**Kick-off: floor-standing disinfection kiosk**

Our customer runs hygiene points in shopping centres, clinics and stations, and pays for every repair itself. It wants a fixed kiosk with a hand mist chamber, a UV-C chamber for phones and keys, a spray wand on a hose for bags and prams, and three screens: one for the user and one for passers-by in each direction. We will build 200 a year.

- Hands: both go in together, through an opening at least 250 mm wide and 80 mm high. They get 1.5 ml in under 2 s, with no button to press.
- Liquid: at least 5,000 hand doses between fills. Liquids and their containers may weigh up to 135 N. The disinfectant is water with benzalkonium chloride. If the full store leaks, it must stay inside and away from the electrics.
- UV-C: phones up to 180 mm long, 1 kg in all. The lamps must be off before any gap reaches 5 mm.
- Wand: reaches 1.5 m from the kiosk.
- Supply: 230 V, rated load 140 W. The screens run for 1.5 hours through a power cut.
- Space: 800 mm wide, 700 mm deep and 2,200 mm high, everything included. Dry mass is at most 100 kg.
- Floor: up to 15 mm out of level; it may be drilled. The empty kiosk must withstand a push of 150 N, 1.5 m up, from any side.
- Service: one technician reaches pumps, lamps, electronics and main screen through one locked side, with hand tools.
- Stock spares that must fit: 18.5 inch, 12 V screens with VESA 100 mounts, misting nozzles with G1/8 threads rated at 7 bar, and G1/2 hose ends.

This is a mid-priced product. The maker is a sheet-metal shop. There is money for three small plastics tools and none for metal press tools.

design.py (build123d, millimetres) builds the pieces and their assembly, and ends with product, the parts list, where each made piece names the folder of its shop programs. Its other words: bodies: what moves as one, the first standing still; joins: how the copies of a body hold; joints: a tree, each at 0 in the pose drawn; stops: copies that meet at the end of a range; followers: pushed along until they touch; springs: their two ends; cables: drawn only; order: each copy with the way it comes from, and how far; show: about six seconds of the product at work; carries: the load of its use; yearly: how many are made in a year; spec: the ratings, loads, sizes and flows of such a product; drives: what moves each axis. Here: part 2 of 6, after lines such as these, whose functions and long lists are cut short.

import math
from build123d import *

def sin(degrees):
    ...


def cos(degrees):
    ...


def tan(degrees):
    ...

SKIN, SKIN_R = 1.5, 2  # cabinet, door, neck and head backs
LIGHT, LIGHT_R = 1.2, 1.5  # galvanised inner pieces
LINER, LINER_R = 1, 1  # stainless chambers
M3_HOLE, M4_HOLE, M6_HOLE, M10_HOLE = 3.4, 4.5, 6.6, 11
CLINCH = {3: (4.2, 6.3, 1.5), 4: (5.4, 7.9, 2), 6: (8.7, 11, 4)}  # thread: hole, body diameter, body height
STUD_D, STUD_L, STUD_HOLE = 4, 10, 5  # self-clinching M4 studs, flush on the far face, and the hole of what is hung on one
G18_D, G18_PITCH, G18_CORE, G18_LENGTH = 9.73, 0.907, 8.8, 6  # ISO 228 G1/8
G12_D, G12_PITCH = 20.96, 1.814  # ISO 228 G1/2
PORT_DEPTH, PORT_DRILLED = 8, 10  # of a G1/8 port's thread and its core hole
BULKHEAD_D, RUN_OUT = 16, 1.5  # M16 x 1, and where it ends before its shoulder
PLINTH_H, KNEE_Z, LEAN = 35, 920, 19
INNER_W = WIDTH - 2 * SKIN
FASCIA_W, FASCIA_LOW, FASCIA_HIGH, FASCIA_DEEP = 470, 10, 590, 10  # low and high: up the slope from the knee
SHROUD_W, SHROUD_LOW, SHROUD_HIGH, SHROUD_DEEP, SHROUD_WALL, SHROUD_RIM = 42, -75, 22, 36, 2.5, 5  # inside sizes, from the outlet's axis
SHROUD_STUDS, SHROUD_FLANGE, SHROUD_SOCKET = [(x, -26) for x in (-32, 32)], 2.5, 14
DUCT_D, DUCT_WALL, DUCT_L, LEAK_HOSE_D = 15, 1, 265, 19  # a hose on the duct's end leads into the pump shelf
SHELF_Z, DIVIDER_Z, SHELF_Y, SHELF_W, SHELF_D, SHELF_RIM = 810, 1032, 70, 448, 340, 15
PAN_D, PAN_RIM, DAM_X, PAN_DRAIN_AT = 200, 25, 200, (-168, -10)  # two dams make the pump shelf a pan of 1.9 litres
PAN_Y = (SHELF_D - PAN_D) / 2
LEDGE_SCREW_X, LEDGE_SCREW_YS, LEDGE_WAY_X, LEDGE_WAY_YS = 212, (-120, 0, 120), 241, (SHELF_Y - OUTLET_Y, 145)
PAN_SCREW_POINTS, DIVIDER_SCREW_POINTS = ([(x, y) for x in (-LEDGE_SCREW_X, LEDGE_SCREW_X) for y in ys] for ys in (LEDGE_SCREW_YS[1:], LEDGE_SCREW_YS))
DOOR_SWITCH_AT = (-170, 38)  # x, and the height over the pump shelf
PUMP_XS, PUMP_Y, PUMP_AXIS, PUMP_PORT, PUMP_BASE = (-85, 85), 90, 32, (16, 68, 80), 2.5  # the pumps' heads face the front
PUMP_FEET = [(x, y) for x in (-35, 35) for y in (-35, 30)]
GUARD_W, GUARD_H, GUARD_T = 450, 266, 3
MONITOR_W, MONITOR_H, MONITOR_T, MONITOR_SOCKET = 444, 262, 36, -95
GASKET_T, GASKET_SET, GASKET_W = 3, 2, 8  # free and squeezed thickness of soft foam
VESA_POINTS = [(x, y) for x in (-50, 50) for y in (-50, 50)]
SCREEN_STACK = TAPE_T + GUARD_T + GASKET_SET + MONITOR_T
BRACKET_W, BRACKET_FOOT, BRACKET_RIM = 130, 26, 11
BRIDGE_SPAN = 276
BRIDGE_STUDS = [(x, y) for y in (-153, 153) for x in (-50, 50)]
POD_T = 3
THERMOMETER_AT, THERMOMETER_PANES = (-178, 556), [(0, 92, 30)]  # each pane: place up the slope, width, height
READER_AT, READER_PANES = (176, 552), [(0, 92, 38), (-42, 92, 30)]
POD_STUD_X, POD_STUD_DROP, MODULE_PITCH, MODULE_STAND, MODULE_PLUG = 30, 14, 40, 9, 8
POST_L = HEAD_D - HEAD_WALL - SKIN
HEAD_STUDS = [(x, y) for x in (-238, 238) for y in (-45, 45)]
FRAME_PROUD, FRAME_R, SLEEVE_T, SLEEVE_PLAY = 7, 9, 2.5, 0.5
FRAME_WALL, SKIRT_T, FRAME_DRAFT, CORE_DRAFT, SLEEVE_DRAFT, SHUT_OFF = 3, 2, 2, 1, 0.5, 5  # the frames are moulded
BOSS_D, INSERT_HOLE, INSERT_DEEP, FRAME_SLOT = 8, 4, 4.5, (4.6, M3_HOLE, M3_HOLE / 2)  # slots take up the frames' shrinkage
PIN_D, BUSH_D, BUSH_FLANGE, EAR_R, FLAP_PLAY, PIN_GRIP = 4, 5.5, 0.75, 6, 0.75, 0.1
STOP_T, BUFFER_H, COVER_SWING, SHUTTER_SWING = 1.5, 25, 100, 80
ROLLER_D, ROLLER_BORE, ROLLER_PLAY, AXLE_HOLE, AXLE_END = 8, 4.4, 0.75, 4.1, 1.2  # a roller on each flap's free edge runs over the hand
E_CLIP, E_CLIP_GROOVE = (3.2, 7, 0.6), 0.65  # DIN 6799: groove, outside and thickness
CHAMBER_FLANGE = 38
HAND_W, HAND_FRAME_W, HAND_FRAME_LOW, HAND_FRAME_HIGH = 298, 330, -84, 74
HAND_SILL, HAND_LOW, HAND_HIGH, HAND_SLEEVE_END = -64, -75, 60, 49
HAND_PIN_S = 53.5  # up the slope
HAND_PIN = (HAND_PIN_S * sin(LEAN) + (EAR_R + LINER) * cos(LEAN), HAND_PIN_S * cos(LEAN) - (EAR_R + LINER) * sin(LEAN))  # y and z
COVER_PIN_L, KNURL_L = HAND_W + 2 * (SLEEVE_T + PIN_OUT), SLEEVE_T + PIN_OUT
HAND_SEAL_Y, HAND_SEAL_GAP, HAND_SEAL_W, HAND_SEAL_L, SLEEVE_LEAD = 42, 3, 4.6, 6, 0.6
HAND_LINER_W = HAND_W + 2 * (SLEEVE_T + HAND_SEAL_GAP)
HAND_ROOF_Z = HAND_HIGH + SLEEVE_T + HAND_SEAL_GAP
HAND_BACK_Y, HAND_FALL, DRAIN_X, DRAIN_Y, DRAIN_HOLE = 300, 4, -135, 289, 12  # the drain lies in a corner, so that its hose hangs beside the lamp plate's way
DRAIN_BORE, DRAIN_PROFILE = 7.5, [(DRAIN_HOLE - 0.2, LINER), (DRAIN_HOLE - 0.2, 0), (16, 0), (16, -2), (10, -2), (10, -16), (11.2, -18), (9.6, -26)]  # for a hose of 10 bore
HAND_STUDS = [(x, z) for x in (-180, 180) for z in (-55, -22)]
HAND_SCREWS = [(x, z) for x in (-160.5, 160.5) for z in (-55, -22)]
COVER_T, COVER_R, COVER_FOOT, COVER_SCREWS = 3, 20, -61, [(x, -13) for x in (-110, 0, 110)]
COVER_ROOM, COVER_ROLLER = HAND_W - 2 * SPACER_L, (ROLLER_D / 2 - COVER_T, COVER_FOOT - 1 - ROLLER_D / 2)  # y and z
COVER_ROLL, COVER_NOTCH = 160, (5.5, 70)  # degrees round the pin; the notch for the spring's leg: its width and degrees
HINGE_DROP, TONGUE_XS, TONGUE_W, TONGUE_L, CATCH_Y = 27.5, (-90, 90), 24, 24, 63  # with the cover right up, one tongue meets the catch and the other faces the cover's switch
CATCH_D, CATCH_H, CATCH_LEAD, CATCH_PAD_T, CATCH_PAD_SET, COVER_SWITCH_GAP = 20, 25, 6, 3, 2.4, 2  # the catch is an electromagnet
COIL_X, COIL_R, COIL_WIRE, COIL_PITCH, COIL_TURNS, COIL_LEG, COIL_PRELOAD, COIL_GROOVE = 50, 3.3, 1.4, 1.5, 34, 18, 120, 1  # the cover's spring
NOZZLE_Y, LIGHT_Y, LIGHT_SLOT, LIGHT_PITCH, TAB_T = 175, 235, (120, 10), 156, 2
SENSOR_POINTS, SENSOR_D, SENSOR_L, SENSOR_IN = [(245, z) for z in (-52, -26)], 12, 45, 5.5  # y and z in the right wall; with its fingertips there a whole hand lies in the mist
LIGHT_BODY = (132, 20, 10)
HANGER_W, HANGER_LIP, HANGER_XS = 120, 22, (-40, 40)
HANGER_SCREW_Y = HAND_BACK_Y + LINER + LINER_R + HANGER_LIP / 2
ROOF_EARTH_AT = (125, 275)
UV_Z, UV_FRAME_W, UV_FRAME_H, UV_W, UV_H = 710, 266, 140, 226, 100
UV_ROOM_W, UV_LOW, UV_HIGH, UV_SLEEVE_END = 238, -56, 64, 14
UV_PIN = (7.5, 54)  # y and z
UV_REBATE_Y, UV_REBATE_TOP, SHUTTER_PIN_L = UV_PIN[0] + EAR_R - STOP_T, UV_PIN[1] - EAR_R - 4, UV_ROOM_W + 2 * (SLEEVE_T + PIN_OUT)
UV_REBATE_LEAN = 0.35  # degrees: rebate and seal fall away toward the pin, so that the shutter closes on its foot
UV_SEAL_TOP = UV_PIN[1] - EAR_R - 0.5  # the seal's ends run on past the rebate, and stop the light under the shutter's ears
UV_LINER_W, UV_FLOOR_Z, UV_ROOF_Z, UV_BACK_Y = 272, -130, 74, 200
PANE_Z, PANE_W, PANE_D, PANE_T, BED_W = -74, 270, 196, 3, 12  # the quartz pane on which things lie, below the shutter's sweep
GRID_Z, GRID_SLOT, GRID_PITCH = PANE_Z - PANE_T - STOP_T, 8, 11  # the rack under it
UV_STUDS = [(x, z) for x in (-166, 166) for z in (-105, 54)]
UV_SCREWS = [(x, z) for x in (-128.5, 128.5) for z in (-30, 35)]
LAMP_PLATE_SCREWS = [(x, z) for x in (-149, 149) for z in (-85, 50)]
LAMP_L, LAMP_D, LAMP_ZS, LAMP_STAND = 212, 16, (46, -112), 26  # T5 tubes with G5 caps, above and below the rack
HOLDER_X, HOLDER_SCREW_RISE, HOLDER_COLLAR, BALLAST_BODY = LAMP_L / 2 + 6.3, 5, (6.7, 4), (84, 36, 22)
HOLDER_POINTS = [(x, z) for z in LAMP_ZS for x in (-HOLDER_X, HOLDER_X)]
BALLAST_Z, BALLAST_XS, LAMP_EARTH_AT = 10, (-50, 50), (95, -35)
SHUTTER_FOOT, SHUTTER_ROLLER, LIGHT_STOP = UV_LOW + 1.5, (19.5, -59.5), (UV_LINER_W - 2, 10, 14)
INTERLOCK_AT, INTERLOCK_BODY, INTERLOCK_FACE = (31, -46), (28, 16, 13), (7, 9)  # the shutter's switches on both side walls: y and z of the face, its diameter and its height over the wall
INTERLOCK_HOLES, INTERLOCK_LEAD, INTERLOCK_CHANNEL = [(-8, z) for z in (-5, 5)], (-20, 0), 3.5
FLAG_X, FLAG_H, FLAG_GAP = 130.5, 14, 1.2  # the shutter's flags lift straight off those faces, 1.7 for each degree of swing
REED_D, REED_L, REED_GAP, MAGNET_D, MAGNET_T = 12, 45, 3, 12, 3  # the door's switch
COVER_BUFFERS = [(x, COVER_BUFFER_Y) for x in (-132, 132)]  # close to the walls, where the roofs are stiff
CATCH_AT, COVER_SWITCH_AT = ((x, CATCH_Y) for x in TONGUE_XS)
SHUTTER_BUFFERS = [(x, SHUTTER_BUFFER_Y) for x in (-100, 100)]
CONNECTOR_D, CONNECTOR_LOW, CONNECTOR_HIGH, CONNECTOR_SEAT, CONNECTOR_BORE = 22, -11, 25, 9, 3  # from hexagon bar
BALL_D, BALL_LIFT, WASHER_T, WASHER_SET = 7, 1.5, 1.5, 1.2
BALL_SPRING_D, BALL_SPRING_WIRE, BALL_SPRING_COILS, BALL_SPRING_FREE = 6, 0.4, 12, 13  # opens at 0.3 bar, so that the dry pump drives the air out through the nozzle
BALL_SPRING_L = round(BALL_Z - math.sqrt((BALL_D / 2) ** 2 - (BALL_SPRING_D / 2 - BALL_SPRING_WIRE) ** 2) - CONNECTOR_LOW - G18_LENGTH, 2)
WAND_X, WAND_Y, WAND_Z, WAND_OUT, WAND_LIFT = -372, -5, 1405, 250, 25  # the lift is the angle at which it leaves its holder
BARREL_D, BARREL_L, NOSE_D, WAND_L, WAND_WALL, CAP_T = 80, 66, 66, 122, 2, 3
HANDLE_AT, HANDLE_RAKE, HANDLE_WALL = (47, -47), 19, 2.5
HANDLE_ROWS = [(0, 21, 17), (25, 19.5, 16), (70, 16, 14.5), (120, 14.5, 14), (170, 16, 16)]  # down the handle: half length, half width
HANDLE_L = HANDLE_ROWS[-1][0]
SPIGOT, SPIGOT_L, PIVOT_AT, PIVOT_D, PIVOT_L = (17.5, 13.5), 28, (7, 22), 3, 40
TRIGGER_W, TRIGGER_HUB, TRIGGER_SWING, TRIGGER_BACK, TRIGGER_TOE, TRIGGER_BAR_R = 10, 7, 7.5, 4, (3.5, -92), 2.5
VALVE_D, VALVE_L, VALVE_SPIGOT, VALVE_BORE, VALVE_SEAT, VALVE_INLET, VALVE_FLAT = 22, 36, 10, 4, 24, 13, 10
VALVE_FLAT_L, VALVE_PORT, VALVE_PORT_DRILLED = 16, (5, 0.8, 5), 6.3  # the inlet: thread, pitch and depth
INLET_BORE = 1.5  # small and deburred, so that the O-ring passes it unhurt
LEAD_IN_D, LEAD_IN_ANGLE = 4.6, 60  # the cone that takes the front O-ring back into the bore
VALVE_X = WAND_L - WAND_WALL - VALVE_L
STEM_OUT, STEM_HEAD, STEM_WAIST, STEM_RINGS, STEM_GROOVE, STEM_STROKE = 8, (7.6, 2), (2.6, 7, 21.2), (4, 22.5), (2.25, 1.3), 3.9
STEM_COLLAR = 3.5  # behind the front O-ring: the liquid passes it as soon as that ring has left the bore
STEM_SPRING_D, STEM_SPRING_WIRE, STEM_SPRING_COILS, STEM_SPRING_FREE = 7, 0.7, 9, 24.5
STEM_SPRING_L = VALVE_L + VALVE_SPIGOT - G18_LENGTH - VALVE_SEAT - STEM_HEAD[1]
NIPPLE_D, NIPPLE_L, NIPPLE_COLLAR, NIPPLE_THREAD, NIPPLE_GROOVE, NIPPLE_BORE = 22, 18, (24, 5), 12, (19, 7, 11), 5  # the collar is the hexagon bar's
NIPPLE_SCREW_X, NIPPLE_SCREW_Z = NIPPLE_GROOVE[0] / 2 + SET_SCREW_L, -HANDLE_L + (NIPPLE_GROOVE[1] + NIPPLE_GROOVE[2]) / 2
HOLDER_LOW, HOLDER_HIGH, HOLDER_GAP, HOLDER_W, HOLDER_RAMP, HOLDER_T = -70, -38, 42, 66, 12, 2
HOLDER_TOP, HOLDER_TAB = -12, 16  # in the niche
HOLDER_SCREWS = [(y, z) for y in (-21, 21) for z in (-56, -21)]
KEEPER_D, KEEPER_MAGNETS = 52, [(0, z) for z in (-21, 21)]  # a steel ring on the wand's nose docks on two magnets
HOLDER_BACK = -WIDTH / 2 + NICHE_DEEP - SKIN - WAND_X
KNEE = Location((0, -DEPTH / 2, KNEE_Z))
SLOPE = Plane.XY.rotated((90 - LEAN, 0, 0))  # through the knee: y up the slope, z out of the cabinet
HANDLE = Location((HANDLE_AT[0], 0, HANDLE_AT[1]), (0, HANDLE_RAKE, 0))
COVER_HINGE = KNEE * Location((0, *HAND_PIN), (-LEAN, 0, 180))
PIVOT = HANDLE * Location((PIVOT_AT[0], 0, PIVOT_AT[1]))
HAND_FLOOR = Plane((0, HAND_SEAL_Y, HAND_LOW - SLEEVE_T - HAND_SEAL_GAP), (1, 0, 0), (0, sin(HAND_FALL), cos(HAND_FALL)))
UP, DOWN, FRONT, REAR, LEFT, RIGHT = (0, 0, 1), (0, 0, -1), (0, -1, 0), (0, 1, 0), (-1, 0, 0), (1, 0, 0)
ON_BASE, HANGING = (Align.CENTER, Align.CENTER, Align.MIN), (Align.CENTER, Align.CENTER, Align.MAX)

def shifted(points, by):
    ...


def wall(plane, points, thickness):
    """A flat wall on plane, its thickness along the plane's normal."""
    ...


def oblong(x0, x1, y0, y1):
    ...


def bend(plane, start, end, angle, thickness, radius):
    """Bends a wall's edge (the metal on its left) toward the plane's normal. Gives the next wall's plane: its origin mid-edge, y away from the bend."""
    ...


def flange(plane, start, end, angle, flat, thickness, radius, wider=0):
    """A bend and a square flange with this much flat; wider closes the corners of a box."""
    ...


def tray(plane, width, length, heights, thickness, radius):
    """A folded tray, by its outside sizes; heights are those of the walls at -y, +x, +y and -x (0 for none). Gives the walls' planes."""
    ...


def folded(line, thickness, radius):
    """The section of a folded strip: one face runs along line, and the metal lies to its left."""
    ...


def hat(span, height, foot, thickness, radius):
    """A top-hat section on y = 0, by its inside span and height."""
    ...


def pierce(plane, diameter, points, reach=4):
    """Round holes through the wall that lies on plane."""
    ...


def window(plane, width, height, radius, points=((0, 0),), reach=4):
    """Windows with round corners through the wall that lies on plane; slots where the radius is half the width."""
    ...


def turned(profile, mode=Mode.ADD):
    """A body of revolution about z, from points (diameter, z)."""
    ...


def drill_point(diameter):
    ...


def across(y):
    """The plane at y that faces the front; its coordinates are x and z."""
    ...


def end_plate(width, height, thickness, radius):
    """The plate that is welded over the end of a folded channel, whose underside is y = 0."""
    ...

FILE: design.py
def make_head_bracket():  # stands on the head's back and carries the screen
    height, half = POST_L - SCREEN_STACK, MONITOR_W / 2 - 12
    with BuildPart() as bracket:
        extrude(Plane.XZ * hat(MONITOR_W, height - LIGHT, BRACKET_FOOT, LIGHT, LIGHT_R), amount=BRACKET_W / 2, both=True)
        for way in (-1, 1):  # the rims keep it from bowing under the gasket's load
            flange(Plane.XY.offset(height - LIGHT), (way * half, way * BRACKET_W / 2), (-way * half, way * BRACKET_W / 2), -90, BRACKET_RIM - LIGHT - LIGHT_R, LIGHT, LIGHT_R)
        pierce(Plane.XY.offset(height), M4_HOLE, VESA_POINTS)  # VESA 100
        pierce(Plane.XY, STUD_HOLE, HEAD_STUDS)
        window(Plane.XY.offset(height), 120, 100, 10, [(-140, 0), (140, 0)])
    return bracket.part


def make_screen_bridge():  # clamps the main screen behind the fascia
    with BuildPart() as bridge:
        extrude(Plane.YZ * hat(BRIDGE_SPAN, SCREEN_STACK, BRACKET_FOOT, LIGHT, LIGHT_R), amount=BRACKET_W / 2, both=True)
        pierce(Plane.XY.offset(SCREEN_STACK), M4_HOLE, VESA_POINTS)  # VESA 100
        pierce(Plane.XY, STUD_HOLE, BRIDGE_STUDS)
        window(Plane.XY.offset(SCREEN_STACK), 60, 36, 6, [(0, MONITOR_SOCKET), (0, -MONITOR_SOCKET)])
    return bridge.part


def make_screen_guard():
    with BuildPart() as guard:
        with BuildSketch():
            RectangleRounded(GUARD_W, GUARD_H, 3)
        extrude(amount=GUARD_T)
    return guard.part


def make_screen_gasket():
    with BuildPart() as gasket:
        with BuildSketch():
            RectangleRounded(MONITOR_W, MONITOR_H, 3)
            RectangleRounded(MONITOR_W - 2 * GASKET_W, MONITOR_H - 2 * GASKET_W, 1, mode=Mode.SUBTRACT)
        extrude(amount=GASKET_T)
    return gasket.part


def pod_studs(panes):
    up, _, height = panes[-1]
    return [(x, up - height / 2 - POD_STUD_DROP) for x in (-POD_STUD_X, POD_STUD_X)]


def pod_body(panes):
    """Panes that stand in the fascia's windows, on a flange behind it; the fascia's back is z = 0."""
    low, high, half = pod_studs(panes)[0][1] - 10, panes[0][2] / 2 + 4, panes[0][1] / 2 + 4
    with BuildPart() as pod:
        with BuildSketch():
            with Locations((0, (low + high) / 2)):
                RectangleRounded(2 * half, high - low, 6)
        extrude(amount=-POD_T)
        with BuildSketch():
            for up, width, height in panes:
                with Locations((0, up)):
                    RectangleRounded(width - 0.8, height - 0.8, 4.6)
        extrude(amount=SKIN + 0.5)
        chamfer(pod.edges().group_by(Axis.Z)[-1], 0.4)
        with Locations(*[(x, 0, 0) for x in (-MODULE_PITCH / 2, MODULE_PITCH / 2)]):  # bosses for the module
            Cylinder(4, MODULE_STAND, align=HANGING)
            with Locations((0, 0, -0.5)):
                Cylinder(1.15, MODULE_STAND, align=HANGING, mode=Mode.SUBTRACT)
        pierce(Plane.XY, STUD_HOLE, pod_studs(panes))
    return pod.part


def make_thermometer_pod():
    with BuildPart() as pod:
        add(pod_body(THERMOMETER_PANES))
        pierce(Plane.XY, 8, [(0, 0)])
    return pod.part


def make_reader_pod():
    with BuildPart() as pod:
        add(pod_body(READER_PANES))
        window(Plane.XY, 13, 7, 3.5)
    return pod.part


# ---------------------------------------------------------------- Hand chamber and UV chamber

def drafted(width, low, high, radius, at_y, draft):
    """A long block along y that has these sizes at at_y, and grows toward the back by the draft."""
    reach = HAND_SLEEVE_END + 1
    grow, big_end = reach * tan(abs(draft)), at_y + math.copysign(reach, draft)
    with BuildSketch(across(big_end), mode=Mode.PRIVATE) as section:
        with Locations((0, (low + high) / 2)):
            RectangleRounded(width + 2 * grow, high - low + 2 * grow, radius + grow)
    return extrude(section.sketch, amount=2 * reach, dir=FRONT if draft > 0 else REAR, taper=abs(draft), mode=Mode.PRIVATE)


def seen_from_side(points):
    """A slab right across a frame, from its section in y and z."""
    with BuildSketch(Plane.YZ, mode=Mode.PRIVATE) as section:
        Polygon(*points, align=None)
    return extrude(section.sketch, amount=HAND_FRAME_W, both=True, mode=Mode.PRIVATE)


def insert_bosses(points):
    """Bosses for M3 heat-set inserts in the back of a frame."""
    with BuildSketch(Plane.XZ) as bosses:
        with Locations(*points):
            Circle(BOSS_D / 2 + 0.2)
    extrude(bosses.sketch.moved(Location((0, -INSERT_DEEP, 0))), amount=INSERT_DEEP, dir=REAR, taper=FRAME_DRAFT)
    pierce(Plane.XZ, INSERT_HOLE, points, reach=INSERT_DEEP)


def knee_line(out):
    """The front wall and the slope in section, from below the hand frame to above it, so far out of the cabinet."""
    return [(-out, 2 * HAND_FRAME_LOW), (-out, out * tan(LEAN / 2)), (2 * HAND_FRAME_HIGH * tan(LEAN) - out / cos(LEAN), 2 * HAND_FRAME_HIGH)]


def hand_frame_back():
    """The section of the faces on which the hand frame sits: the front wall, the slope's border and the fascia."""
    step, top = FASCIA_LOW * cos(LEAN) + SLEEVE_PLAY, 2 * HAND_FRAME_HIGH
    rise = step + FASCIA_DEEP / cos(LEAN) * tan(SHUT_OFF)
    return [*knee_line(0)[:2], (step * tan(LEAN), step), *[(z * tan(LEAN) + FASCIA_DEEP / cos(LEAN), z) for z in (rise, top)]]


def hand_frame_form():
    with BuildPart() as form:
        add(seen_from_side(knee_line(FRAME_PROUD) + hand_frame_back()[::-1]))
        add(drafted(HAND_FRAME_W, HAND_FRAME_LOW, HAND_FRAME_HIGH, FRAME_R, 0, FRAME_DRAFT), mode=Mode.INTERSECT)
    return form.part


def hand_frame_moulding():
    """The dark frame that wraps the knee, cored out from the back, with the sleeve that carries the cover."""
    behind = lambda out, end: seen_from_side(knee_line(out) + [(end, 2 * HAND_FRAME_HIGH), (end, 2 * HAND_FRAME_LOW)])
    sill_y, far = -COVER_T - STOP_T, 2 * HAND_SLEEVE_END
    with BuildPart() as frame:
        add(hand_frame_form())
        add(drafted(HAND_FRAME_W - 2 * FRAME_WALL, HAND_FRAME_LOW + FRAME_WALL, HAND_FRAME_HIGH - FRAME_WALL, FRAME_R - FRAME_WALL, 0, FRAME_DRAFT) & behind(FRAME_PROUD - FRAME_WALL, far), mode=Mode.SUBTRACT)
        add(drafted(HAND_W + 2 * SLEEVE_T, HAND_LOW - SLEEVE_T, HAND_HIGH + SLEEVE_T, 2, 0, -SLEEVE_DRAFT) & behind(FRAME_PROUD - 1, far) & seen_from_side(oblong(-far, HAND_SLEEVE_END, -far, far)))
        sill = seen_from_side(oblong(-far, sill_y, 2 * HAND_LOW, HAND_SILL))  # it stops the cover
        add(drafted(HAND_W, HAND_LOW, HAND_HIGH, 1.5, HAND_PIN[0], CORE_DRAFT) - sill, mode=Mode.SUBTRACT)
        chamfer(frame.faces().sort_by(Axis.Y)[-1].outer_wire().edges(), SLEEVE_LEAD)  # leads the sleeve into its seal
        with BuildSketch(across(far)):  # groove for the spring's leg
            with Locations((COIL_X, HAND_HIGH)):
                Rectangle(COIL_WIRE + 2, 2 * (COIL_GROOVE + (far - HAND_PIN[0] - COIL_LEG) * tan(SLEEVE_DRAFT)))
        extrude(amount=far - HAND_PIN[0], taper=SLEEVE_DRAFT, mode=Mode.SUBTRACT)
        for way in (-1, 1):  # the pin's way through the skirt
            with BuildSketch(Plane.YZ.offset(way * (HAND_FRAME_W - FRAME_WALL) / 2)):
                with Locations((HAND_PIN[0] + 3, HAND_PIN[1])):
                    Trapezoid(PIN_D + 3, 3 * PIN_D, 90 - SHUT_OFF, rotation=90)
            extrude(amount=FRAME_WALL, both=True, mode=Mode.SUBTRACT)
        insert_bosses(HAND_SCREWS)
    return frame.part


def make_hand_frame():
    with BuildPart() as frame:
        add(hand_frame_moulding())
        pierce(Plane.YZ, PIN_D - PIN_GRIP, [HAND_PIN], reach=HAND_W / 2 + SLEEVE_T)
    return frame.part


def hand_floor_z(y):
    return HAND_FLOOR.origin.Z - (y - HAND_SEAL_Y) * tan(HAND_FALL)


def make_hand_chamber():  # floor and cheeks; the floor falls to the drain at the back
    under, half = HAND_FLOOR.offset(-LINER), HAND_LINER_W / 2 - LINER_R
    back = (HAND_BACK_Y - HAND_SEAL_Y - LINER_R * sin(HAND_FALL)) / cos(HAND_FALL)
    corners = oblong(-half, half, -7, back)
    root = lambda y: (y, hand_floor_z(y) + LINER_R / cos(HAND_FALL))  # where a cheek's flat begins
    nose, flange_top = SKIN + LINER + LINER_R, -6
    behind_fascia = lambda z: (z * tan(LEAN) + (FASCIA_DEEP + SKIN + 2) / cos(LEAN), z)
    cheek = [root(nose), root(HAND_BACK_Y), (HAND_BACK_Y, HAND_ROOF_Z), behind_fascia(HAND_ROOF_Z), behind_fascia(flange_top), (nose, flange_top)]
    with BuildPart() as chamber:
        wall(under, corners, LINER)
        for way, start, end in ((1, corners[1], corners[2]), (-1, corners[3], corners[0])):
            bend(under, start, end, 90, LINER, LINER_R)
            plane = Plane.YZ.offset(way * (HAND_LINER_W + LINER) / 2 - LINER / 2)
            wall(plane, cheek, LINER)
            flange(plane, (nose, flange_top), (nose, root(nose)[1]), way * 90, CHAMBER_FLANGE - LINER - LINER_R, LINER, LINER_R)
        pierce(across(SKIN), STUD_HOLE, HAND_STUDS, reach=LINER)
        window(across(SKIN), 16, 9, 1, HAND_SCREWS, reach=2 * (LINER + LINER_R))  # clears the heads of the frame's screws
        pierce(Plane.YZ.offset(HAND_LINER_W / 2), SENSOR_D + 0.3, SENSOR_POINTS)
        pierce(HAND_FLOOR, DRAIN_HOLE, [(DRAIN_X, DRAIN_Y - HAND_SEAL_Y)])
    return chamber.part


def make_hand_back():  # TIG welded tight all round
    return end_plate(HAND_LINER_W + 2 * LINER, HAND_ROOF_Z - hand_floor_z(HAND_BACK_Y) + LINER, LINER, LINER_R)


def make_hand_roof():  # its tail hangs the chamber from the divider
    half, rear = HAND_LINER_W / 2 + LINER, HAND_BACK_Y + LINER
    rise = DIVIDER_Z - KNEE_Z - HAND_ROOF_Z
    with BuildPart() as roof:
        wall(Plane.XY, oblong(-half, half, HAND_SEAL_Y - 4, rear), LINER)
        hanger = flange(Plane.XY, (HANGER_W / 2, rear), (-HANGER_W / 2, rear), 90, rise - 2 * (LINER + LINER_R), LINER, LINER_R)
        flange(hanger, (HANGER_W / 2, rise - 2 * (LINER + LINER_R)), (-HANGER_W / 2, rise - 2 * (LINER + LINER_R)), -90, HANGER_LIP, LINER, LINER_R)
        pierce(Plane.XY.offset(rise), CLINCH[4][0], [(x, HANGER_SCREW_Y) for x in HANGER_XS])
        pierce(Plane.XY, BULKHEAD_D + 0.3, [(0, NOZZLE_Y)])
        window(Plane.XY, *LIGHT_SLOT, LIGHT_SLOT[1] / 2, [(0, LIGHT_Y)])
        pierce(Plane.XY, M4_HOLE, COVER_BUFFERS + shifted([(0, 0), (0, CATCH_LEAD)], CATCH_AT))
        pierce(Plane.XY, SENSOR_D + 0.3, [COVER_SWITCH_AT])
        pierce(Plane.XY, STUD_D, [(-LIGHT_PITCH / 2, LIGHT_Y), (LIGHT_PITCH / 2, LIGHT_Y), ROOF_EARTH_AT])
    return roof.part


def make_drain_stub():
    with BuildPart() as stub:
        turned([(DRAIN_BORE, LINER), *DRAIN_PROFILE, (DRAIN_BORE, DRAIN_PROFILE[-1][1])])
    return stub.part


def make_chamber_seal():  # stuck into the chamber's mouth, and squeezed by the frame's sleeve
    height = HAND_HIGH - HAND_LOW + 2 * (SLEEVE_T + HAND_SEAL_GAP)
    with BuildPart() as seal:
        with BuildSketch():
            RectangleRounded(HAND_LINER_W, height, LINER_R)
            RectangleRounded(HAND_LINER_W - 2 * HAND_SEAL_W, height - 2 * HAND_SEAL_W, 1.5, mode=Mode.SUBTRACT)
        extrude(amount=HAND_SEAL_L / 2, both=True)
    return seal.part


def ear_x(room):
    """The outer face of the ears of a flap that fits a room of this width."""
    return room / 2 - FLAP_PLAY - BUSH_FLANGE


def ear_plane(room, way):
    return Plane.YZ.offset(way * (ear_x(room) - LINER / 2) - LINER / 2)


def hinged_leaf(room, drop, ear_drop=EAR_R, rise=EAR_R):
    """A strip behind the pin (the x axis), with an ear at each end, reamed H7 for a bush; it fits a room of this width."""
    half, back = ear_x(room) - LINER - LINER_R, across(EAR_R + LINER)
    with BuildPart() as leaf:
        wall(back, oblong(-half, half, -drop, rise), LINER)
        for way in (-1, 1):
            bend(back, *[(way * half, z) for z in (-ear_drop, rise)[::way]], 90, LINER, LINER_R)
            with BuildSketch(ear_plane(room, way)):
                Polygon(*oblong(0, EAR_R - LINER_R, -ear_drop, rise), align=None)
                Circle(EAR_R)
                Polygon(*oblong(EAR_R - LINER_R, 2 * EAR_R, -EAR_R, EAR_R), align=None, mode=Mode.SUBTRACT)
                Circle(BUSH_D / 2, mode=Mode.SUBTRACT)
            extrude(amount=LINER)
    return leaf.part


def make_cover_hinge():
    """Its ears run on as arms that carry the roller. Magnetic stainless steel: its two tongues lie level when the cover is right open,
    and are set on assembly so that the catch grips just before the buffers are met."""
    half, root = ear_x(COVER_ROOM), EAR_R - LINER_R
    drawn = lambda y, z: tuple((COVER_HINGE.inverse() * KNEE * Location((0, y, z))).position)[1:]
    axle = drawn(*COVER_ROLLER)
    with BuildPart() as hinge:
        add(hinged_leaf(COVER_ROOM, HINGE_DROP, HINGE_DROP, 0))
        for way in (-1, 1):
            with BuildSketch(ear_plane(COVER_ROOM, way)):
                Polygon((-EAR_R, 0), (-EAR_R, -HINGE_DROP), drawn(COVER_ROLLER[0] + 9, COVER_FOOT + 6), drawn(COVER_ROLLER[0] + 3, COVER_ROLLER[1]), axle, (root, -HINGE_DROP), (root, -EAR_R), (0, -EAR_R), align=None)
                with Locations(axle):
                    Circle(ROLLER_D / 2 - 0.25)
            extrude(amount=LINER)
        for x in TONGUE_XS:
            flange(across(EAR_R + LINER), (x - TONGUE_W / 2, -HINGE_DROP), (x + TONGUE_W / 2, -HINGE_DROP), 90 + LEAN - COVER_SWING, TONGUE_L, LINER, LINER_R)
        pierce(Plane.YZ, AXLE_HOLE, [axle], reach=half)
        pierce(across(EAR_R), CLINCH[3][0], COVER_SCREWS)
    return hinge.part


def roller_length(room):
    return 2 * (ear_x(room) - LINER - ROLLER_PLAY)


def roller(room):
    with BuildPart() as tube:
        Cylinder(ROLLER_D / 2, roller_length(room))
        Hole(ROLLER_BORE / 2)
    return tube.part


def make_cover_roller():
    return roller(COVER_ROOM)


def axle_length(room):
    return 2 * (clip_x(room) + E_CLIP_GROOVE + AXLE_END)


def clip_x(room):
    """Where the grooves for the axle's clips begin."""
    return ear_x(room) + 0.15


def axle(room):
    low, high, groove = clip_x(room), clip_x(room) + E_CLIP_GROOVE, E_CLIP[0]
    ends = pin_profile(axle_length(room))
    with BuildPart() as rod:
        turned([(0, ends[0][1]), *ends, (0, ends[-1][1])])
        for way in (-1, 1):
            turned([(groove, way * low), (PIN_D, way * low), (PIN_D, way * high), (groove, way * high)], Mode.SUBTRACT)
    return rod.part


def make_cover_axle():
    return axle(COVER_ROOM)


def make_hand_cover():
    """Smoked acrylic, bent hot to follow the knee, which is its origin. Its top is rolled round the pin, so that the slit under the frame never opens to a finger."""
    half, radius, (notch, notched) = HAND_W / 2 - 1.5, EAR_R + LINER, COVER_NOTCH
    with BuildPart() as cover:
        extrude(Plane.YZ * folded([(0, COVER_FOOT), (0, 0), (HAND_PIN_S * sin(LEAN), HAND_PIN_S * cos(LEAN))], COVER_T, COVER_R), amount=half, both=True)
        crest = bend(SLOPE, (half, HAND_PIN_S), (-half, HAND_PIN_S), notched - COVER_ROLL, COVER_T, radius)
        for start, end in ((half, COIL_X + notch / 2), (COIL_X - notch / 2, -half)):
            bend(crest, (start, 0), (end, 0), -notched, COVER_T, radius)
        pierce(SLOPE, M3_HOLE + 0.4, shifted(COVER_SCREWS, (0, HAND_PIN_S)))  # wide, so that the acrylic can grow
    return cover.part


def make_catch_pad():  # seals the roof, and lets the catch's face settle on its tongue
    with BuildPart() as pad:
        with BuildSketch():
            Circle(CATCH_D / 2 + 2)
            with Locations((0, CATCH_LEAD / 2)):
                SlotCenterToCenter(CATCH_LEAD, M4_HOLE, rotation=90, mode=Mode.SUBTRACT)
        extrude(amount=CATCH_PAD_T)
    return pad.part


def coil_legs():
    """The ways of the cover spring's legs, in degrees from +y: one lies in the frame's groove, the other on the hinge."""
    reach, root = math.hypot(COIL_R, COIL_LEG), math.degrees(math.atan2(COIL_R, COIL_LEG))
    lean = lambda room: math.degrees(math.asin((room - COIL_WIRE / 2) / reach)) - root
    return lean(HAND_HIGH + COIL_GROOVE - HAND_PIN[1]), 270 - LEAN - lean(EAR_R)


def coil_points(length):
    """A point on each leg of the cover's spring, so far from the coil."""
    fixed, moving = coil_legs()
    end = COIL_PITCH * (COIL_TURNS + (moving - fixed - 180) / 360)
    return [Vector(x, side * COIL_R * sin(way) + length * cos(way), length * sin(way) - side * COIL_R * cos(way)) for x, way, side in ((0, fixed, -1), (end, moving, 1))]


def make_cover_spring():  # about the pin, which is the x axis
    roots, tips, half = coil_points(0), coil_points(COIL_LEG), COIL_WIRE / 2 + 0.02
    with BuildPart() as spring:
        with BuildSketch(Plane.YZ.offset(-half)):
            Circle(COIL_R + half)
            Circle(COIL_R - half, mode=Mode.SUBTRACT)
        extrude(amount=roots[1].X + 2 * half)
        for root, tip in zip(roots, tips):
            with BuildSketch(Plane(root, z_dir=tip - root)):
                Circle(COIL_WIRE / 2)
            extrude(amount=COIL_LEG)
    return spring.part


def make_cover_stop():
    with BuildPart() as stop:
        with BuildSketch():
            RectangleRounded(HAND_W - 14, HAND_SILL - HAND_LOW - 1, 1)
        extrude(amount=STOP_T)
    return stop.part


def pin_profile(length):
    return [(PIN_D - 1, -length / 2), (PIN_D, 0.5 - length / 2), (PIN_D, length / 2 - 0.5), (PIN_D - 1, length / 2)]


def make_cover_pin():  # one end is knurled and grips in the frame
    with BuildPart() as pin:
        turned([(0, -COVER_PIN_L / 2), *pin_profile(COVER_PIN_L), (0, COVER_PIN_L / 2)])
    return pin.part


def make_shutter_pin():  # one end is knurled and grips in the frame
    with BuildPart() as pin:
        turned([(0, -SHUTTER_PIN_L / 2), *pin_profile(SHUTTER_PIN_L), (0, SHUTTER_PIN_L / 2)])
    return pin.part


def connector_profile():
    corner = CONNECTOR_D / cos(30)
    return [(CONNECTOR_D - 1, CONNECTOR_LOW), (corner + 1, CONNECTOR_LOW + 1.5), (corner + 1, 0), (BULKHEAD_D, 0), (BULKHEAD_D, CONNECTOR_HIGH - 0.7), (BULKHEAD_D - 1.4, CONNECTOR_HIGH)]


def from_hexagon(flats, reach=50):
    """Leaves of a turned piece what lies within its hexagon bar."""
    with BuildSketch() as section:
        RegularPolygon(flats / 2, 6, major_radius=False)
    extrude(section.sketch, amount=reach, both=True, mode=Mode.INTERSECT)


def make_nozzle_connector():  # G1/8 at both ends, M16 x 1 through the roof; the lower drill's cone is the ball's seat
    cone, upper = drill_point(G18_CORE) - drill_point(CONNECTOR_BORE), CONNECTOR_HIGH - PORT_DRILLED
    with BuildPart() as connector:
        turned([(G18_D, CONNECTOR_LOW), *connector_profile(), (G18_D, CONNECTOR_HIGH), (G18_D, CONNECTOR_HIGH - PORT_DEPTH), (G18_CORE, CONNECTOR_HIGH - PORT_DEPTH), (G18_CORE, upper),
                (CONNECTOR_BORE, upper - cone), (CONNECTOR_BORE, CONNECTOR_SEAT + cone), (G18_CORE, CONNECTOR_SEAT), (G18_CORE, CONNECTOR_LOW + PORT_DEPTH), (G18_D, CONNECTOR_LOW + PORT_DEPTH)])
        from_hexagon(CONNECTOR_D)
    return connector.part


def make_connector_washer():
    with BuildPart() as washer:
        with BuildSketch():
            Circle(CONNECTOR_D / 2 + 0.5)
            Circle(BULKHEAD_D / 2, mode=Mode.SUBTRACT)
        extrude(amount=WASHER_T)
    return washer.part


def make_light_gasket():
    with BuildPart() as gasket:
        with BuildSketch():
            RectangleRounded(LIGHT_PITCH + 16, LIGHT_BODY[1], 3)
            SlotOverall(*LIGHT_SLOT, mode=Mode.SUBTRACT)
            with GridLocations(LIGHT_PITCH, 1, 2, 1):
                Circle(STUD_HOLE / 2, mode=Mode.SUBTRACT)
        extrude(amount=WASHER_T)
    return gasket.part


def coil(outer, wire, length):
    with BuildPart() as spring:
        with BuildSketch():
            Circle(outer / 2)
            Circle(outer / 2 - wire, mode=Mode.SUBTRACT)
        extrude(amount=length)
    return spring.part


def make_ball_spring():
    return coil(BALL_SPRING_D, BALL_SPRING_WIRE, BALL_SPRING_L)


def uv_frame_form():
    with BuildPart() as form:
        with BuildSketch(Plane.XZ):
            RectangleRounded(UV_FRAME_W, UV_FRAME_H, FRAME_R)
        extrude(amount=FRAME_PROUD, taper=FRAME_DRAFT)
        fillet(form.edges().group_by(Axis.Y)[0], 2)
    return form.part


def uv_frame_moulding():
    """The black surround, cored out from the back; the shutter closes on the wall round its opening."""
    inside, far = FRAME_WALL - FRAME_PROUD, 2 * UV_SLEEVE_END
    between = lambda front, back: seen_from_side(oblong(front, back, -UV_FRAME_H, UV_FRAME_H))
    rebate = seen_from_side([(inside, UV_FRAME_H), (inside, -UV_FRAME_H), *[(UV_REBATE_Y - (z - SHUTTER_FOOT) * tan(UV_REBATE_LEAN), z) for z in (-UV_FRAME_H, UV_FRAME_H)]])
    with BuildPart() as frame:
        add(uv_frame_form())
        add(drafted(UV_FRAME_W - 2 * SKIRT_T, SKIRT_T - UV_FRAME_H / 2, UV_FRAME_H / 2 - SKIRT_T, FRAME_R - SKIRT_T, 0, FRAME_DRAFT) & between(inside, far), mode=Mode.SUBTRACT)
        add(drafted(UV_ROOM_W + 2 * SLEEVE_T, UV_LOW - SLEEVE_T, UV_HIGH + SLEEVE_T, 2, 0, -SLEEVE_DRAFT) & between(inside, UV_SLEEVE_END))  # sleeve
        add(drafted(UV_ROOM_W, UV_LOW, UV_HIGH, 1.5, UV_PIN[0], CORE_DRAFT) & between(inside, far), mode=Mode.SUBTRACT)
        add(drafted(UV_W + 2 * SLEEVE_T, -UV_H / 2 - SLEEVE_T, UV_H / 2 + SLEEVE_T, 3 + SLEEVE_T, 0, -SLEEVE_DRAFT) & rebate)
        with BuildSketch(Plane.YZ):  # room for the shutter's ears
            Polygon((0, UV_REBATE_TOP + UV_REBATE_Y * tan(FRAME_DRAFT)), (UV_REBATE_Y, UV_REBATE_TOP), (UV_REBATE_Y, UV_HIGH - 1), (0, UV_HIGH - 1), align=None)
        extrude(amount=UV_ROOM_W / 2 - 1, both=True, mode=Mode.SUBTRACT)
        add(drafted(UV_W, -UV_H / 2, UV_H / 2, 3, 0, CORE_DRAFT), mode=Mode.SUBTRACT)
        insert_bosses(UV_SCREWS)
    return frame.part

def make_uv_frame():
    with BuildPart() as frame:
        add(uv_frame_moulding())
        pierce(Plane.YZ, PIN_D - PIN_GRIP, [UV_PIN], reach=UV_FRAME_W)
    return frame.part


def make_uv_shutter():  # two ears at its foot carry the roller, and end in the flags that its switches sense
    half, root = ear_x(UV_ROOM_W) - LINER - LINER_R, EAR_R + LINER + LINER_R
    axle_at, (face_y, face_z) = shifted([SHUTTER_ROLLER, INTERLOCK_AT], (-UV_PIN[0], -UV_PIN[1]))
    foot, low, top, end = SHUTTER_FOOT - UV_PIN[1], face_z - FLAG_H / 2, face_z + FLAG_H / 2, face_y + FLAG_GAP - LINER_R
    with BuildPart() as shutter:
        add(hinged_leaf(UV_ROOM_W, -foot))
        for way in (-1, 1):
            bend(across(EAR_R + LINER), *[(way * half, z) for z in (foot, top)[::way]], -90, LINER, LINER_R)
            with BuildSketch(ear_plane(UV_ROOM_W, way)) as outline:
                Polygon((root, top), (root, axle_at[1] - ROLLER_D / 2), (axle_at[0] + 7, axle_at[1] - ROLLER_D / 2), (end, low), (end, top), align=None)
                fillet(outline.vertices().filter_by(lambda v: v.Y < foot), 3)
                with Locations(axle_at):
                    Circle(AXLE_HOLE / 2, mode=Mode.SUBTRACT)
            extrude(amount=LINER)
            flange(ear_plane(UV_ROOM_W, way), (end, low), (end, top), way * 90, FLAG_X - ear_x(UV_ROOM_W) - LINER_R, LINER, LINER_R)
    return shutter.part


def make_shutter_roller():
    return roller(UV_ROOM_W)


def make_shutter_axle():
    return axle(UV_ROOM_W)


def make_shutter_seal():
    with BuildPart() as seal:
        with BuildSketch():
            Polygon(*oblong(-UV_ROOM_W / 2 + 0.5, UV_ROOM_W / 2 - 0.5, UV_LOW + 0.5, UV_SEAL_TOP), align=None)
            RectangleRounded(UV_W, UV_H, 3, mode=Mode.SUBTRACT)
        extrude(amount=STOP_T)
    return seal.part


def make_uv_chamber():
    under, half, edge = Plane.XY.offset(UV_FLOOR_Z - LINER), UV_LINER_W / 2 - LINER_R, LINER + LINER_R
    front, rear, low = SKIN + edge, UV_BACK_Y - edge, UV_FLOOR_Z + LINER_R
    with BuildPart() as chamber:
        wall(under, oblong(-half, half, SKIN, UV_BACK_Y), LINER)
        for way in (-1, 1):
            bend(under, *[(way * half, y) for y in (front, rear)[::way]], 90, LINER, LINER_R)
            plane = Plane.YZ.offset(way * (UV_LINER_W + LINER) / 2 - LINER / 2)
            wall(plane, oblong(front, rear, low, UV_ROOF_Z), LINER)
            flange(plane, (front, UV_ROOF_Z), (front, low + 1), way * 90, CHAMBER_FLANGE - edge, LINER, LINER_R)
            flange(plane, (rear, low + 1), (rear, UV_ROOF_Z), way * 90, 20, LINER, LINER_R)
        pierce(across(SKIN), STUD_HOLE, UV_STUDS, reach=LINER)
        pierce(across(UV_BACK_Y), CLINCH[4][0], LAMP_PLATE_SCREWS, reach=LINER)
        pierce(Plane.YZ, M3_HOLE, shifted(INTERLOCK_HOLES, INTERLOCK_AT), reach=UV_LINER_W)
        pierce(Plane.YZ, M4_HOLE, shifted([INTERLOCK_LEAD], INTERLOCK_AT), reach=UV_LINER_W)
    return chamber.part


def make_uv_rack():  # stands on the chamber's floor, over the lower lamp; drawn with its top on z = 0 and its legs upward
    width, depth, height = UV_LINER_W - 2 * (LINER_R + 0.5), UV_BACK_Y - SKIN - 1, GRID_Z - UV_FLOOR_Z
    with BuildPart() as rack:
        tray(Plane.XY, width, depth, (height, height, 0, height), SKIN, SKIN_R)
        window(Plane.XY, GRID_SLOT, depth / 2 - 11, GRID_SLOT / 2, [(k * GRID_PITCH, way * (depth / 4 - 3.5)) for k in range(-11, 12) for way in (-1, 1)])
    return rack.part


def make_pane_bed():  # carries the quartz pane, and closes the gaps round the rack
    with BuildPart() as bed:
        with BuildSketch():
            RectangleRounded(UV_LINER_W, UV_BACK_Y - SKIN, 1)
            RectangleRounded(UV_LINER_W - 2 * BED_W, UV_BACK_Y - SKIN - 2 * BED_W, 3, mode=Mode.SUBTRACT)
        extrude(amount=STOP_T)
    return bed.part


def make_uv_roof():
    with BuildPart() as roof:
        wall(Plane.XY, oblong(-UV_LINER_W / 2 - LINER, UV_LINER_W / 2 + LINER, SKIN, UV_BACK_Y), LINER)
        pierce(Plane.XY, M4_HOLE, SHUTTER_BUFFERS)
    return roof.part


def make_lamp_plate():  # the UV chamber's back, which comes off with the lamps
    with BuildPart() as plate:
        with BuildSketch():
            with Locations((0, (UV_ROOF_Z + UV_FLOOR_Z) / 2)):
                RectangleRounded(UV_LINER_W + 44, UV_ROOF_Z - UV_FLOOR_Z + 10, 4)
        extrude(amount=LINER)
        pierce(Plane.XY, M4_HOLE, LAMP_PLATE_SCREWS)
        pierce(Plane.XY, STUD_D, [LAMP_EARTH_AT])
        pierce(Plane.XY, M3_HOLE, [(x, BALLAST_Z) for x in BALLAST_XS] + shifted(HOLDER_POINTS, (0, HOLDER_SCREW_RISE)))
        pierce(Plane.XY, HOLDER_COLLAR[0] + 0.3, shifted(HOLDER_POINTS, (0, -HOLDER_SCREW_RISE)))
    return plate.part


def make_lamp_guard():  # round the upper lamp; its slots run on through the bend. It stands on the lamp plate, which is y = 0
    low, reach, top, slots = LAMP_ZS[0] - LAMP_D - 6, LAMP_STAND + LAMP_D + 6, UV_ROOF_Z - 4, [k * 13 for k in range(-7, 8)]
    with BuildPart() as guard:
        extrude(Plane.YZ * folded([(0, BALLAST_Z - 8), (0, low + LINER), (LINER - reach, low + LINER), (LINER - reach, top)], LINER, LINER_R), amount=LAMP_L / 2 - 2, both=True)
        pierce(Plane.XZ, M3_HOLE, [(x, BALLAST_Z) for x in BALLAST_XS])
        window(Plane.XY.offset(low), 9.5, 2 * (reach - 7), 4.75, [(x, -reach) for x in slots])
        window(across(-reach), 9.5, 2 * (top - low - 7), 4.75, [(x, low) for x in slots])
    return guard.part


# ---------------------------------------------------------------- Wand

def make_wand_barrel():
    outer, nose = BARREL_D / 2, NOSE_D / 2
    socket = Plane(HANDLE)
    with BuildPart() as barrel:
        with BuildSketch() as outline:
            Polygon((0, 0), (WAND_L, 0), (WAND_L, nose - 2), (BARREL_L + 12, nose), (BARREL_L + 4, outer), (0, outer), align=None)
            fillet(outline.vertices().filter_by(lambda v: v.X > 0 and v.Y > 0), 6)
        revolve(axis=Axis.X)
        with BuildSketch(socket):
            Ellipse(*HANDLE_ROWS[0][1:])
        extrude(amount=SPIGOT_L)
        with BuildSketch() as room:
            Polygon((0, 0), (WAND_L - WAND_WALL, 0), (WAND_L - WAND_WALL, nose - 2 - WAND_WALL), (BARREL_L + 10, nose - WAND_WALL), (BARREL_L + 2, outer - WAND_WALL), (0, outer - WAND_WALL), align=None)
            fillet(room.vertices().filter_by(lambda v: v.X > 0 and v.Y > 0), 3)
        revolve(axis=Axis.X, mode=Mode.SUBTRACT)
        with BuildSketch(socket):  # the socket's inner part
            Ellipse(*HANDLE_ROWS[0][1:])
        extrude(amount=SPIGOT_L)
        with BuildSketch(socket):
            Ellipse(SPIGOT[0] + 0.2, SPIGOT[1] + 0.2)
        extrude(amount=SPIGOT_L, mode=Mode.SUBTRACT)
        with BuildSketch(socket):  # the trigger's way
            with Locations((SPIGOT[0], 0)):
                Rectangle(12, TRIGGER_W + 1.5)
        extrude(amount=SPIGOT_L + 10, mode=Mode.SUBTRACT)
        with BuildSketch():  # groove for the cap's barbs
            Polygon(*oblong(8, 13, outer - WAND_WALL - 1, outer - WAND_WALL + 0.8), align=None)
        revolve(axis=Axis.X, mode=Mode.SUBTRACT)
        pierce(Plane(HANDLE * Plane.XZ.location), PIVOT_D, [PIVOT_AT], reach=outer)
        pierce(Plane.YZ.offset(WAND_L), BULKHEAD_D + 0.4, [(0, 0)])
    return barrel.part


def make_wand_cap():
    """Its seat is z = 0; four arms snap into the barrel, and their 45 degree backs let it be prised off."""
    bore = BARREL_D - 2 * WAND_WALL
    with BuildPart() as cap:
        turned([(bore - 3.4, 0), (bore - 0.4, 0), (bore - 0.4, 7.8), (bore + 1, 8.5), (bore + 1, 9), (bore - 1.6, 12.5), (bore - 3.4, 12.5)])
        with Locations(Location((0, 0, 0), (0, 0, 45))):
            with PolarLocations(0, 4):
                with Locations((5, 5, 3)):
                    Box(bore, bore, 12, align=Align.MIN, mode=Mode.SUBTRACT)
        with PolarLocations(bore / 2, 4, 45):
            with GridLocations(1, 11, 1, 2):
                Box(6, 1, 3, align=ON_BASE, mode=Mode.SUBTRACT)
        Cylinder(BARREL_D / 2, CAP_T, align=HANGING)
        fillet(cap.edges().group_by(Axis.Z)[0], 2)
        with PolarLocations(BARREL_D / 2, 1, -65):  # notch for a screwdriver, underneath
            Box(2 * WAND_WALL - 0.4, 7, 1.2, align=HANGING, mode=Mode.SUBTRACT)
    return cap.part


def make_wand_handle():
    """Its shoulder is z = 0, and the grip hangs below."""
    seat = HANDLE_L - NIPPLE_L - 2
    pulled = (Location((PIVOT_AT[0], 0, PIVOT_AT[1]), (0, TRIGGER_SWING, 0)) * Location((TRIGGER_BACK - TRIGGER_BAR_R, 0, -51))).position
    with BuildPart() as handle:
        for down, long, wide in HANDLE_ROWS:
            with BuildSketch(Plane.XY.offset(-down)):
                Ellipse(long, wide)
        loft()
        with BuildSketch():
            Ellipse(*SPIGOT)
        extrude(amount=SPIGOT_L)
        grip = handle.part
        for down, long, wide in [(-SPIGOT_L, SPIGOT[0], SPIGOT[1]), (0, SPIGOT[0], SPIGOT[1]), *HANDLE_ROWS[2:4], (seat, HANDLE_ROWS[3][2], HANDLE_ROWS[3][2])]:  # the tube's way
            with BuildSketch(Plane.XY.offset(-down)):
                Ellipse(long - HANDLE_WALL, wide - HANDLE_WALL - 1)
        loft(mode=Mode.SUBTRACT, ruled=True)
        with Locations((0, 0, -HANDLE_L)):
            Cylinder(NIPPLE_D / 2 + 0.15, NIPPLE_L + 3, align=ON_BASE, mode=Mode.SUBTRACT)
        with BuildSketch(Plane.XZ):  # the trigger's slot
            Polygon(*oblong(0, 30, -66, SPIGOT_L), align=None)
        extrude(amount=TRIGGER_W / 2 + 0.4, both=True, mode=Mode.SUBTRACT)
        with BuildSketch(Plane.XZ):  # two bars end the trigger's swing
            with Locations((pulled.X, pulled.Z), (PIVOT_AT[0] + TRIGGER_TOE[0] + TRIGGER_BAR_R, PIVOT_AT[1] + TRIGGER_TOE[1] + 1)):
                Circle(TRIGGER_BAR_R)
        extrude(amount=HANDLE_ROWS[2][2], both=True)
        add(grip, mode=Mode.INTERSECT)
        pierce(Plane.XZ, PIVOT_D + 0.2, [PIVOT_AT], reach=20)
        pierce(Plane.YZ, INSERT_HOLE, [(0, NIPPLE_SCREW_Z)], reach=20)  # for the nipple's two set screws
    return handle.part


def make_trigger():
    """About its pivot, upright along the handle; its nose bears on the valve's stem, and its arms are deep so that they lose little stroke by bending."""
    nose_r, (toe_x, toe_z) = 4, TRIGGER_TOE
    nose = (PIVOT.inverse() * Location((VALVE_X - STEM_OUT - nose_r, 0, 0))).position
    with BuildPart() as trigger:
        with BuildSketch(Plane.XZ) as outline:
            Polygon((-TRIGGER_HUB, 0), (TRIGGER_BACK, -36), (TRIGGER_BACK, -66), (toe_x - 5, -82), (toe_x - 5, toe_z - 2), (toe_x, toe_z - 2), (toe_x, -84), (16, -84), (21, -78), (19, -56), (22, -30), (12, -25), (TRIGGER_HUB, 0),
                    (nose.X + 3, nose.Z), (nose.X - 3, nose.Z), align=None)
            fillet(outline.vertices().filter_by(lambda v: v.Y < -15 and v.X > toe_x + 1), 3)
            Circle(TRIGGER_HUB + 0.5)
            with Locations((nose.X, nose.Z)):
                Circle(nose_r)
            Circle(PIVOT_D / 2 + 0.25, mode=Mode.SUBTRACT)
        extrude(amount=TRIGGER_W / 2, both=True)
    return trigger.part


def valve_profile():
    end = VALVE_L + VALVE_SPIGOT
    return [(VALVE_D - 1, 0), (VALVE_D, 0.5), (VALVE_D, VALVE_L), (BULKHEAD_D, VALVE_L), (BULKHEAD_D, end - 0.7), (BULKHEAD_D - 1.4, end)]


def seat_z(diameter):
    """Where the drill's cone at the valve's seat has this diameter."""
    return VALVE_SEAT + drill_point(diameter) - drill_point(VALVE_BORE)


def lead_in_z(diameter):
    return seat_z(LEAD_IN_D) - (LEAD_IN_D - diameter) / 2 / tan(LEAD_IN_ANGLE / 2)


def make_valve_body():  # G1/8 for the nozzle, M16 x 1 through the wand's nose, M5 inlet
    end = VALVE_L + VALVE_SPIGOT
    with BuildPart() as body:
        turned([(VALVE_BORE, 0.5), (VALVE_BORE + 1, 0), *valve_profile(), (G18_D, end), (G18_D, end - PORT_DEPTH), (G18_CORE, end - PORT_DEPTH), (G18_CORE, seat_z(G18_CORE)),
                (LEAD_IN_D, seat_z(LEAD_IN_D)), (VALVE_BORE, lead_in_z(VALVE_BORE))])
        with Locations((0, VALVE_FLAT, VALVE_INLET)):
            Box(VALVE_D, VALVE_D, VALVE_FLAT_L, align=(Align.CENTER, Align.MIN, Align.CENTER), mode=Mode.SUBTRACT)
        with Locations(Location((0, VALVE_FLAT, VALVE_INLET), (-90, 0, 0))):
            Cylinder(VALVE_PORT[0] / 2, VALVE_PORT[2], align=HANGING, mode=Mode.SUBTRACT)
            Cylinder((VALVE_PORT[0] - VALVE_PORT[1]) / 2, VALVE_PORT_DRILLED, align=HANGING, mode=Mode.SUBTRACT)
            Cylinder(INLET_BORE / 2, VALVE_FLAT, align=HANGING, mode=Mode.SUBTRACT)
    return body.part


def stem_profile():
    land, (waist, start, end) = VALVE_BORE - 0.06, STEM_WAIST
    groove = lambda z, behind=land: [(behind, z - STEM_GROOVE[1] / 2), (STEM_GROOVE[0], z - STEM_GROOVE[1] / 2), (STEM_GROOVE[0], z + STEM_GROOVE[1] / 2), (land, z + STEM_GROOVE[1] / 2)]
    rest = seat_z(STEM_HEAD[0])  # the head's edge rests on the drill's cone
    return [(land - 1, -STEM_OUT), (land, 0.5 - STEM_OUT), *groove(STEM_RINGS[0]), (land, start), (waist, start), (waist, end), (STEM_COLLAR, end), *groove(STEM_RINGS[1], STEM_COLLAR),
            (land, rest), (STEM_HEAD[0], rest), (STEM_HEAD[0], VALVE_SEAT + STEM_HEAD[1])]


def make_valve_stem():  # a spool, balanced while shut: pushed forward, its front O-ring leaves the bore
    with BuildPart() as stem:
        turned([(0, -STEM_OUT), *stem_profile(), (0, VALVE_SEAT + STEM_HEAD[1])])
    return stem.part


def make_stem_spring():
    return coil(STEM_SPRING_D, STEM_SPRING_WIRE, STEM_SPRING_L)


def nipple_profile():
    seat, (groove, low, high), (flats, thick) = NIPPLE_D, NIPPLE_GROOVE, NIPPLE_COLLAR
    end, collar = -thick - NIPPLE_THREAD, flats / cos(30) + 1
    return [(G12_D - 2.4, end), (G12_D, end + 1.2), (G12_D, -thick - 3), (G12_D - 2.8, -thick - 3), (G12_D - 2.8, -thick), (collar, -thick), (collar, 0), (seat, 0),
            (seat, low), (groove, low), (groove, high), (seat, high), (seat, NIPPLE_L - 1), (seat - 2, NIPPLE_L)]


def make_hose_nipple():  # G1/2 for the hose, G1/8 for the inner tube's fitting
    floor = NIPPLE_L - PORT_DRILLED
    with BuildPart() as nipple:
        turned([(NIPPLE_BORE, nipple_profile()[0][1]), *nipple_profile(), (G18_D, NIPPLE_L), (G18_D, NIPPLE_L - PORT_DEPTH), (G18_CORE, NIPPLE_L - PORT_DEPTH), (G18_CORE, floor),
                (NIPPLE_BORE, floor - drill_point(G18_CORE) + drill_point(NIPPLE_BORE))])
        from_hexagon(NIPPLE_COLLAR[0])
    return nipple.part


def make_wand_keeper():  # magnetic stainless steel, under the valve's nut
    with BuildPart() as keeper:
        with BuildSketch():
            Circle(KEEPER_D / 2)
            Circle(BULKHEAD_D / 2 + 0.15, mode=Mode.SUBTRACT)
        extrude(amount=SKIN)
    return keeper.part


def shroud_outline(grow):
    with BuildSketch(mode=Mode.PRIVATE) as outline:
        with Locations((0, (SHROUD_LOW + SHROUD_HIGH) / 2)):
            RectangleRounded(SHROUD_W + 2 * grow, SHROUD_HIGH - SHROUD_LOW + 2 * grow, 8 + grow)
    return outline.sketch


def shroud_flange(thickness):
    with BuildPart() as rim:
        with BuildSketch():
            add(shroud_outline(SHROUD_RIM))
            SlotCenterPoint((0, SHROUD_STUDS[0][1]), SHROUD_STUDS[0], 16)
            add(shroud_outline(0), mode=Mode.SUBTRACT)
        extrude(amount=thickness)
        pierce(Plane.XY, STUD_HOLE, SHROUD_STUDS, reach=thickness)
    return rim.part


def make_shroud_gasket():
    return shroud_flange(WASHER_T)


def make_outlet_shroud():  # shuts the outlet's joints off from the electronics, and drains into the duct
    socket = Plane((0, SHROUD_LOW, INNER_W / 2 - LEDGE_WAY_X - WASHER_SET), z_dir=FRONT)
    with BuildPart() as shroud:
        add(shroud_flange(SHROUD_FLANGE))
        extrude(shroud_outline(SHROUD_WALL), amount=SHROUD_DEEP + SHROUD_WALL)
        fillet(shroud.edges().group_by(Axis.Z)[-1], 2 * SHROUD_WALL)
        with BuildSketch(socket):
            Circle(DUCT_D / 2 + SHROUD_WALL)
        extrude(amount=SHROUD_WALL + SHROUD_SOCKET)
        extrude(shroud_outline(0), amount=SHROUD_DEEP, mode=Mode.SUBTRACT)
        with BuildSketch(socket.offset(SHROUD_WALL)):
            Circle(DUCT_D / 2 + 0.1)
        extrude(amount=SHROUD_SOCKET, mode=Mode.SUBTRACT)
        pierce(socket, DUCT_D - 2 * DUCT_WALL, [(0, 0)])
    return shroud.part


def make_tube_duct():  # takes the wand's tube, and any leak, through the electronics bay toward the pump shelf
    with BuildPart() as duct:
        Cylinder(DUCT_D / 2, DUCT_L, align=HANGING)
        Hole(DUCT_D / 2 - DUCT_WALL)
    return duct.part


def make_wand_holder():
    """A fork; the barrel lies on its two cheeks, whose ramps keep it from sliding off. Drawn about the wand's origin."""
    edge, inner = HOLDER_T + SKIN_R, HOLDER_W / 2 - HOLDER_T
    seat, tip, back, low = -math.sqrt((BARREL_D / 2) ** 2 - inner ** 2), -CAP_T - HOLDER_RAMP, HOLDER_BACK - edge, HOLDER_LOW + edge
    under = Plane.XY.offset(HOLDER_LOW)
    cheek = [(0, low), (back, low), (back, HOLDER_TOP), (WAND_L, HOLDER_TOP), (BARREL_L + 44, HOLDER_HIGH), (BARREL_L + 30, HOLDER_HIGH), (BARREL_L + 10, seat), (-CAP_T, seat),
             (tip, seat + HOLDER_RAMP * tan(WAND_LIFT)), (tip + 4, low + 8)]
    with BuildPart() as holder:
        wall(under, oblong(0, back, SKIN_R - inner, inner - SKIN_R), HOLDER_T)
        window(under, 2 * (back - 20), HOLDER_GAP, 12)
        for way in (-1, 1):
            bend(under, *[(x, way * (inner - SKIN_R)) for x in (back, 0)[::way]], 90, HOLDER_T, SKIN_R)
            plane = across(way * (inner + HOLDER_T / 2) + HOLDER_T / 2)
            with BuildSketch(plane) as outline:
                Polygon(*cheek, align=None)
                fillet(outline.vertices().filter_by(lambda v: v.X < -CAP_T or BARREL_L < v.X < back - 1), 3)
            extrude(amount=HOLDER_T)
            flange(plane, (back, low + 1), (back, HOLDER_TOP), way * 90, HOLDER_TAB, HOLDER_T, SKIN_R)
        pierce(Plane.YZ.offset(HOLDER_BACK), CLINCH[4][0], HOLDER_SCREWS, reach=HOLDER_T)
    return holder.part


# ---------------------------------------------------------------- Shelves, tank bay and electronics

def make_pump_shelf():  # no tube or lead but the drain passes through its floor
    with BuildPart() as shelf:
        tray(Plane((0, PAN_Y, 0)), SHELF_W, PAN_D, (PAN_RIM, 0, PAN_RIM, 0), LIGHT, LIGHT_R)
        pierce(Plane.XY, M4_HOLE + 0.5, PAN_SCREW_POINTS)
        pierce(Plane.XY, CLINCH[4][0], [(x - dx, PUMP_Y - dy) for x in PUMP_XS for dx, dy in PUMP_FEET])
        pierce(Plane.XY, DRAIN_HOLE, [PAN_DRAIN_AT])
        wall(across(SHELF_D / 2), shifted(oblong(-16, 16, PAN_RIM - 1 - DOOR_SWITCH_AT[1], 14), DOOR_SWITCH_AT), LIGHT)  # a tab for the door's switch
        pierce(across(SHELF_D / 2), REED_D + 0.3, [DOOR_SWITCH_AT])
    return shelf.part


def make_shelf_dam():  # stands between the pump shelf's rims, TIG welded tight
    return end_plate(PAN_D - 2 * LIGHT, PAN_RIM - LIGHT, LIGHT, LIGHT_R - LIGHT)
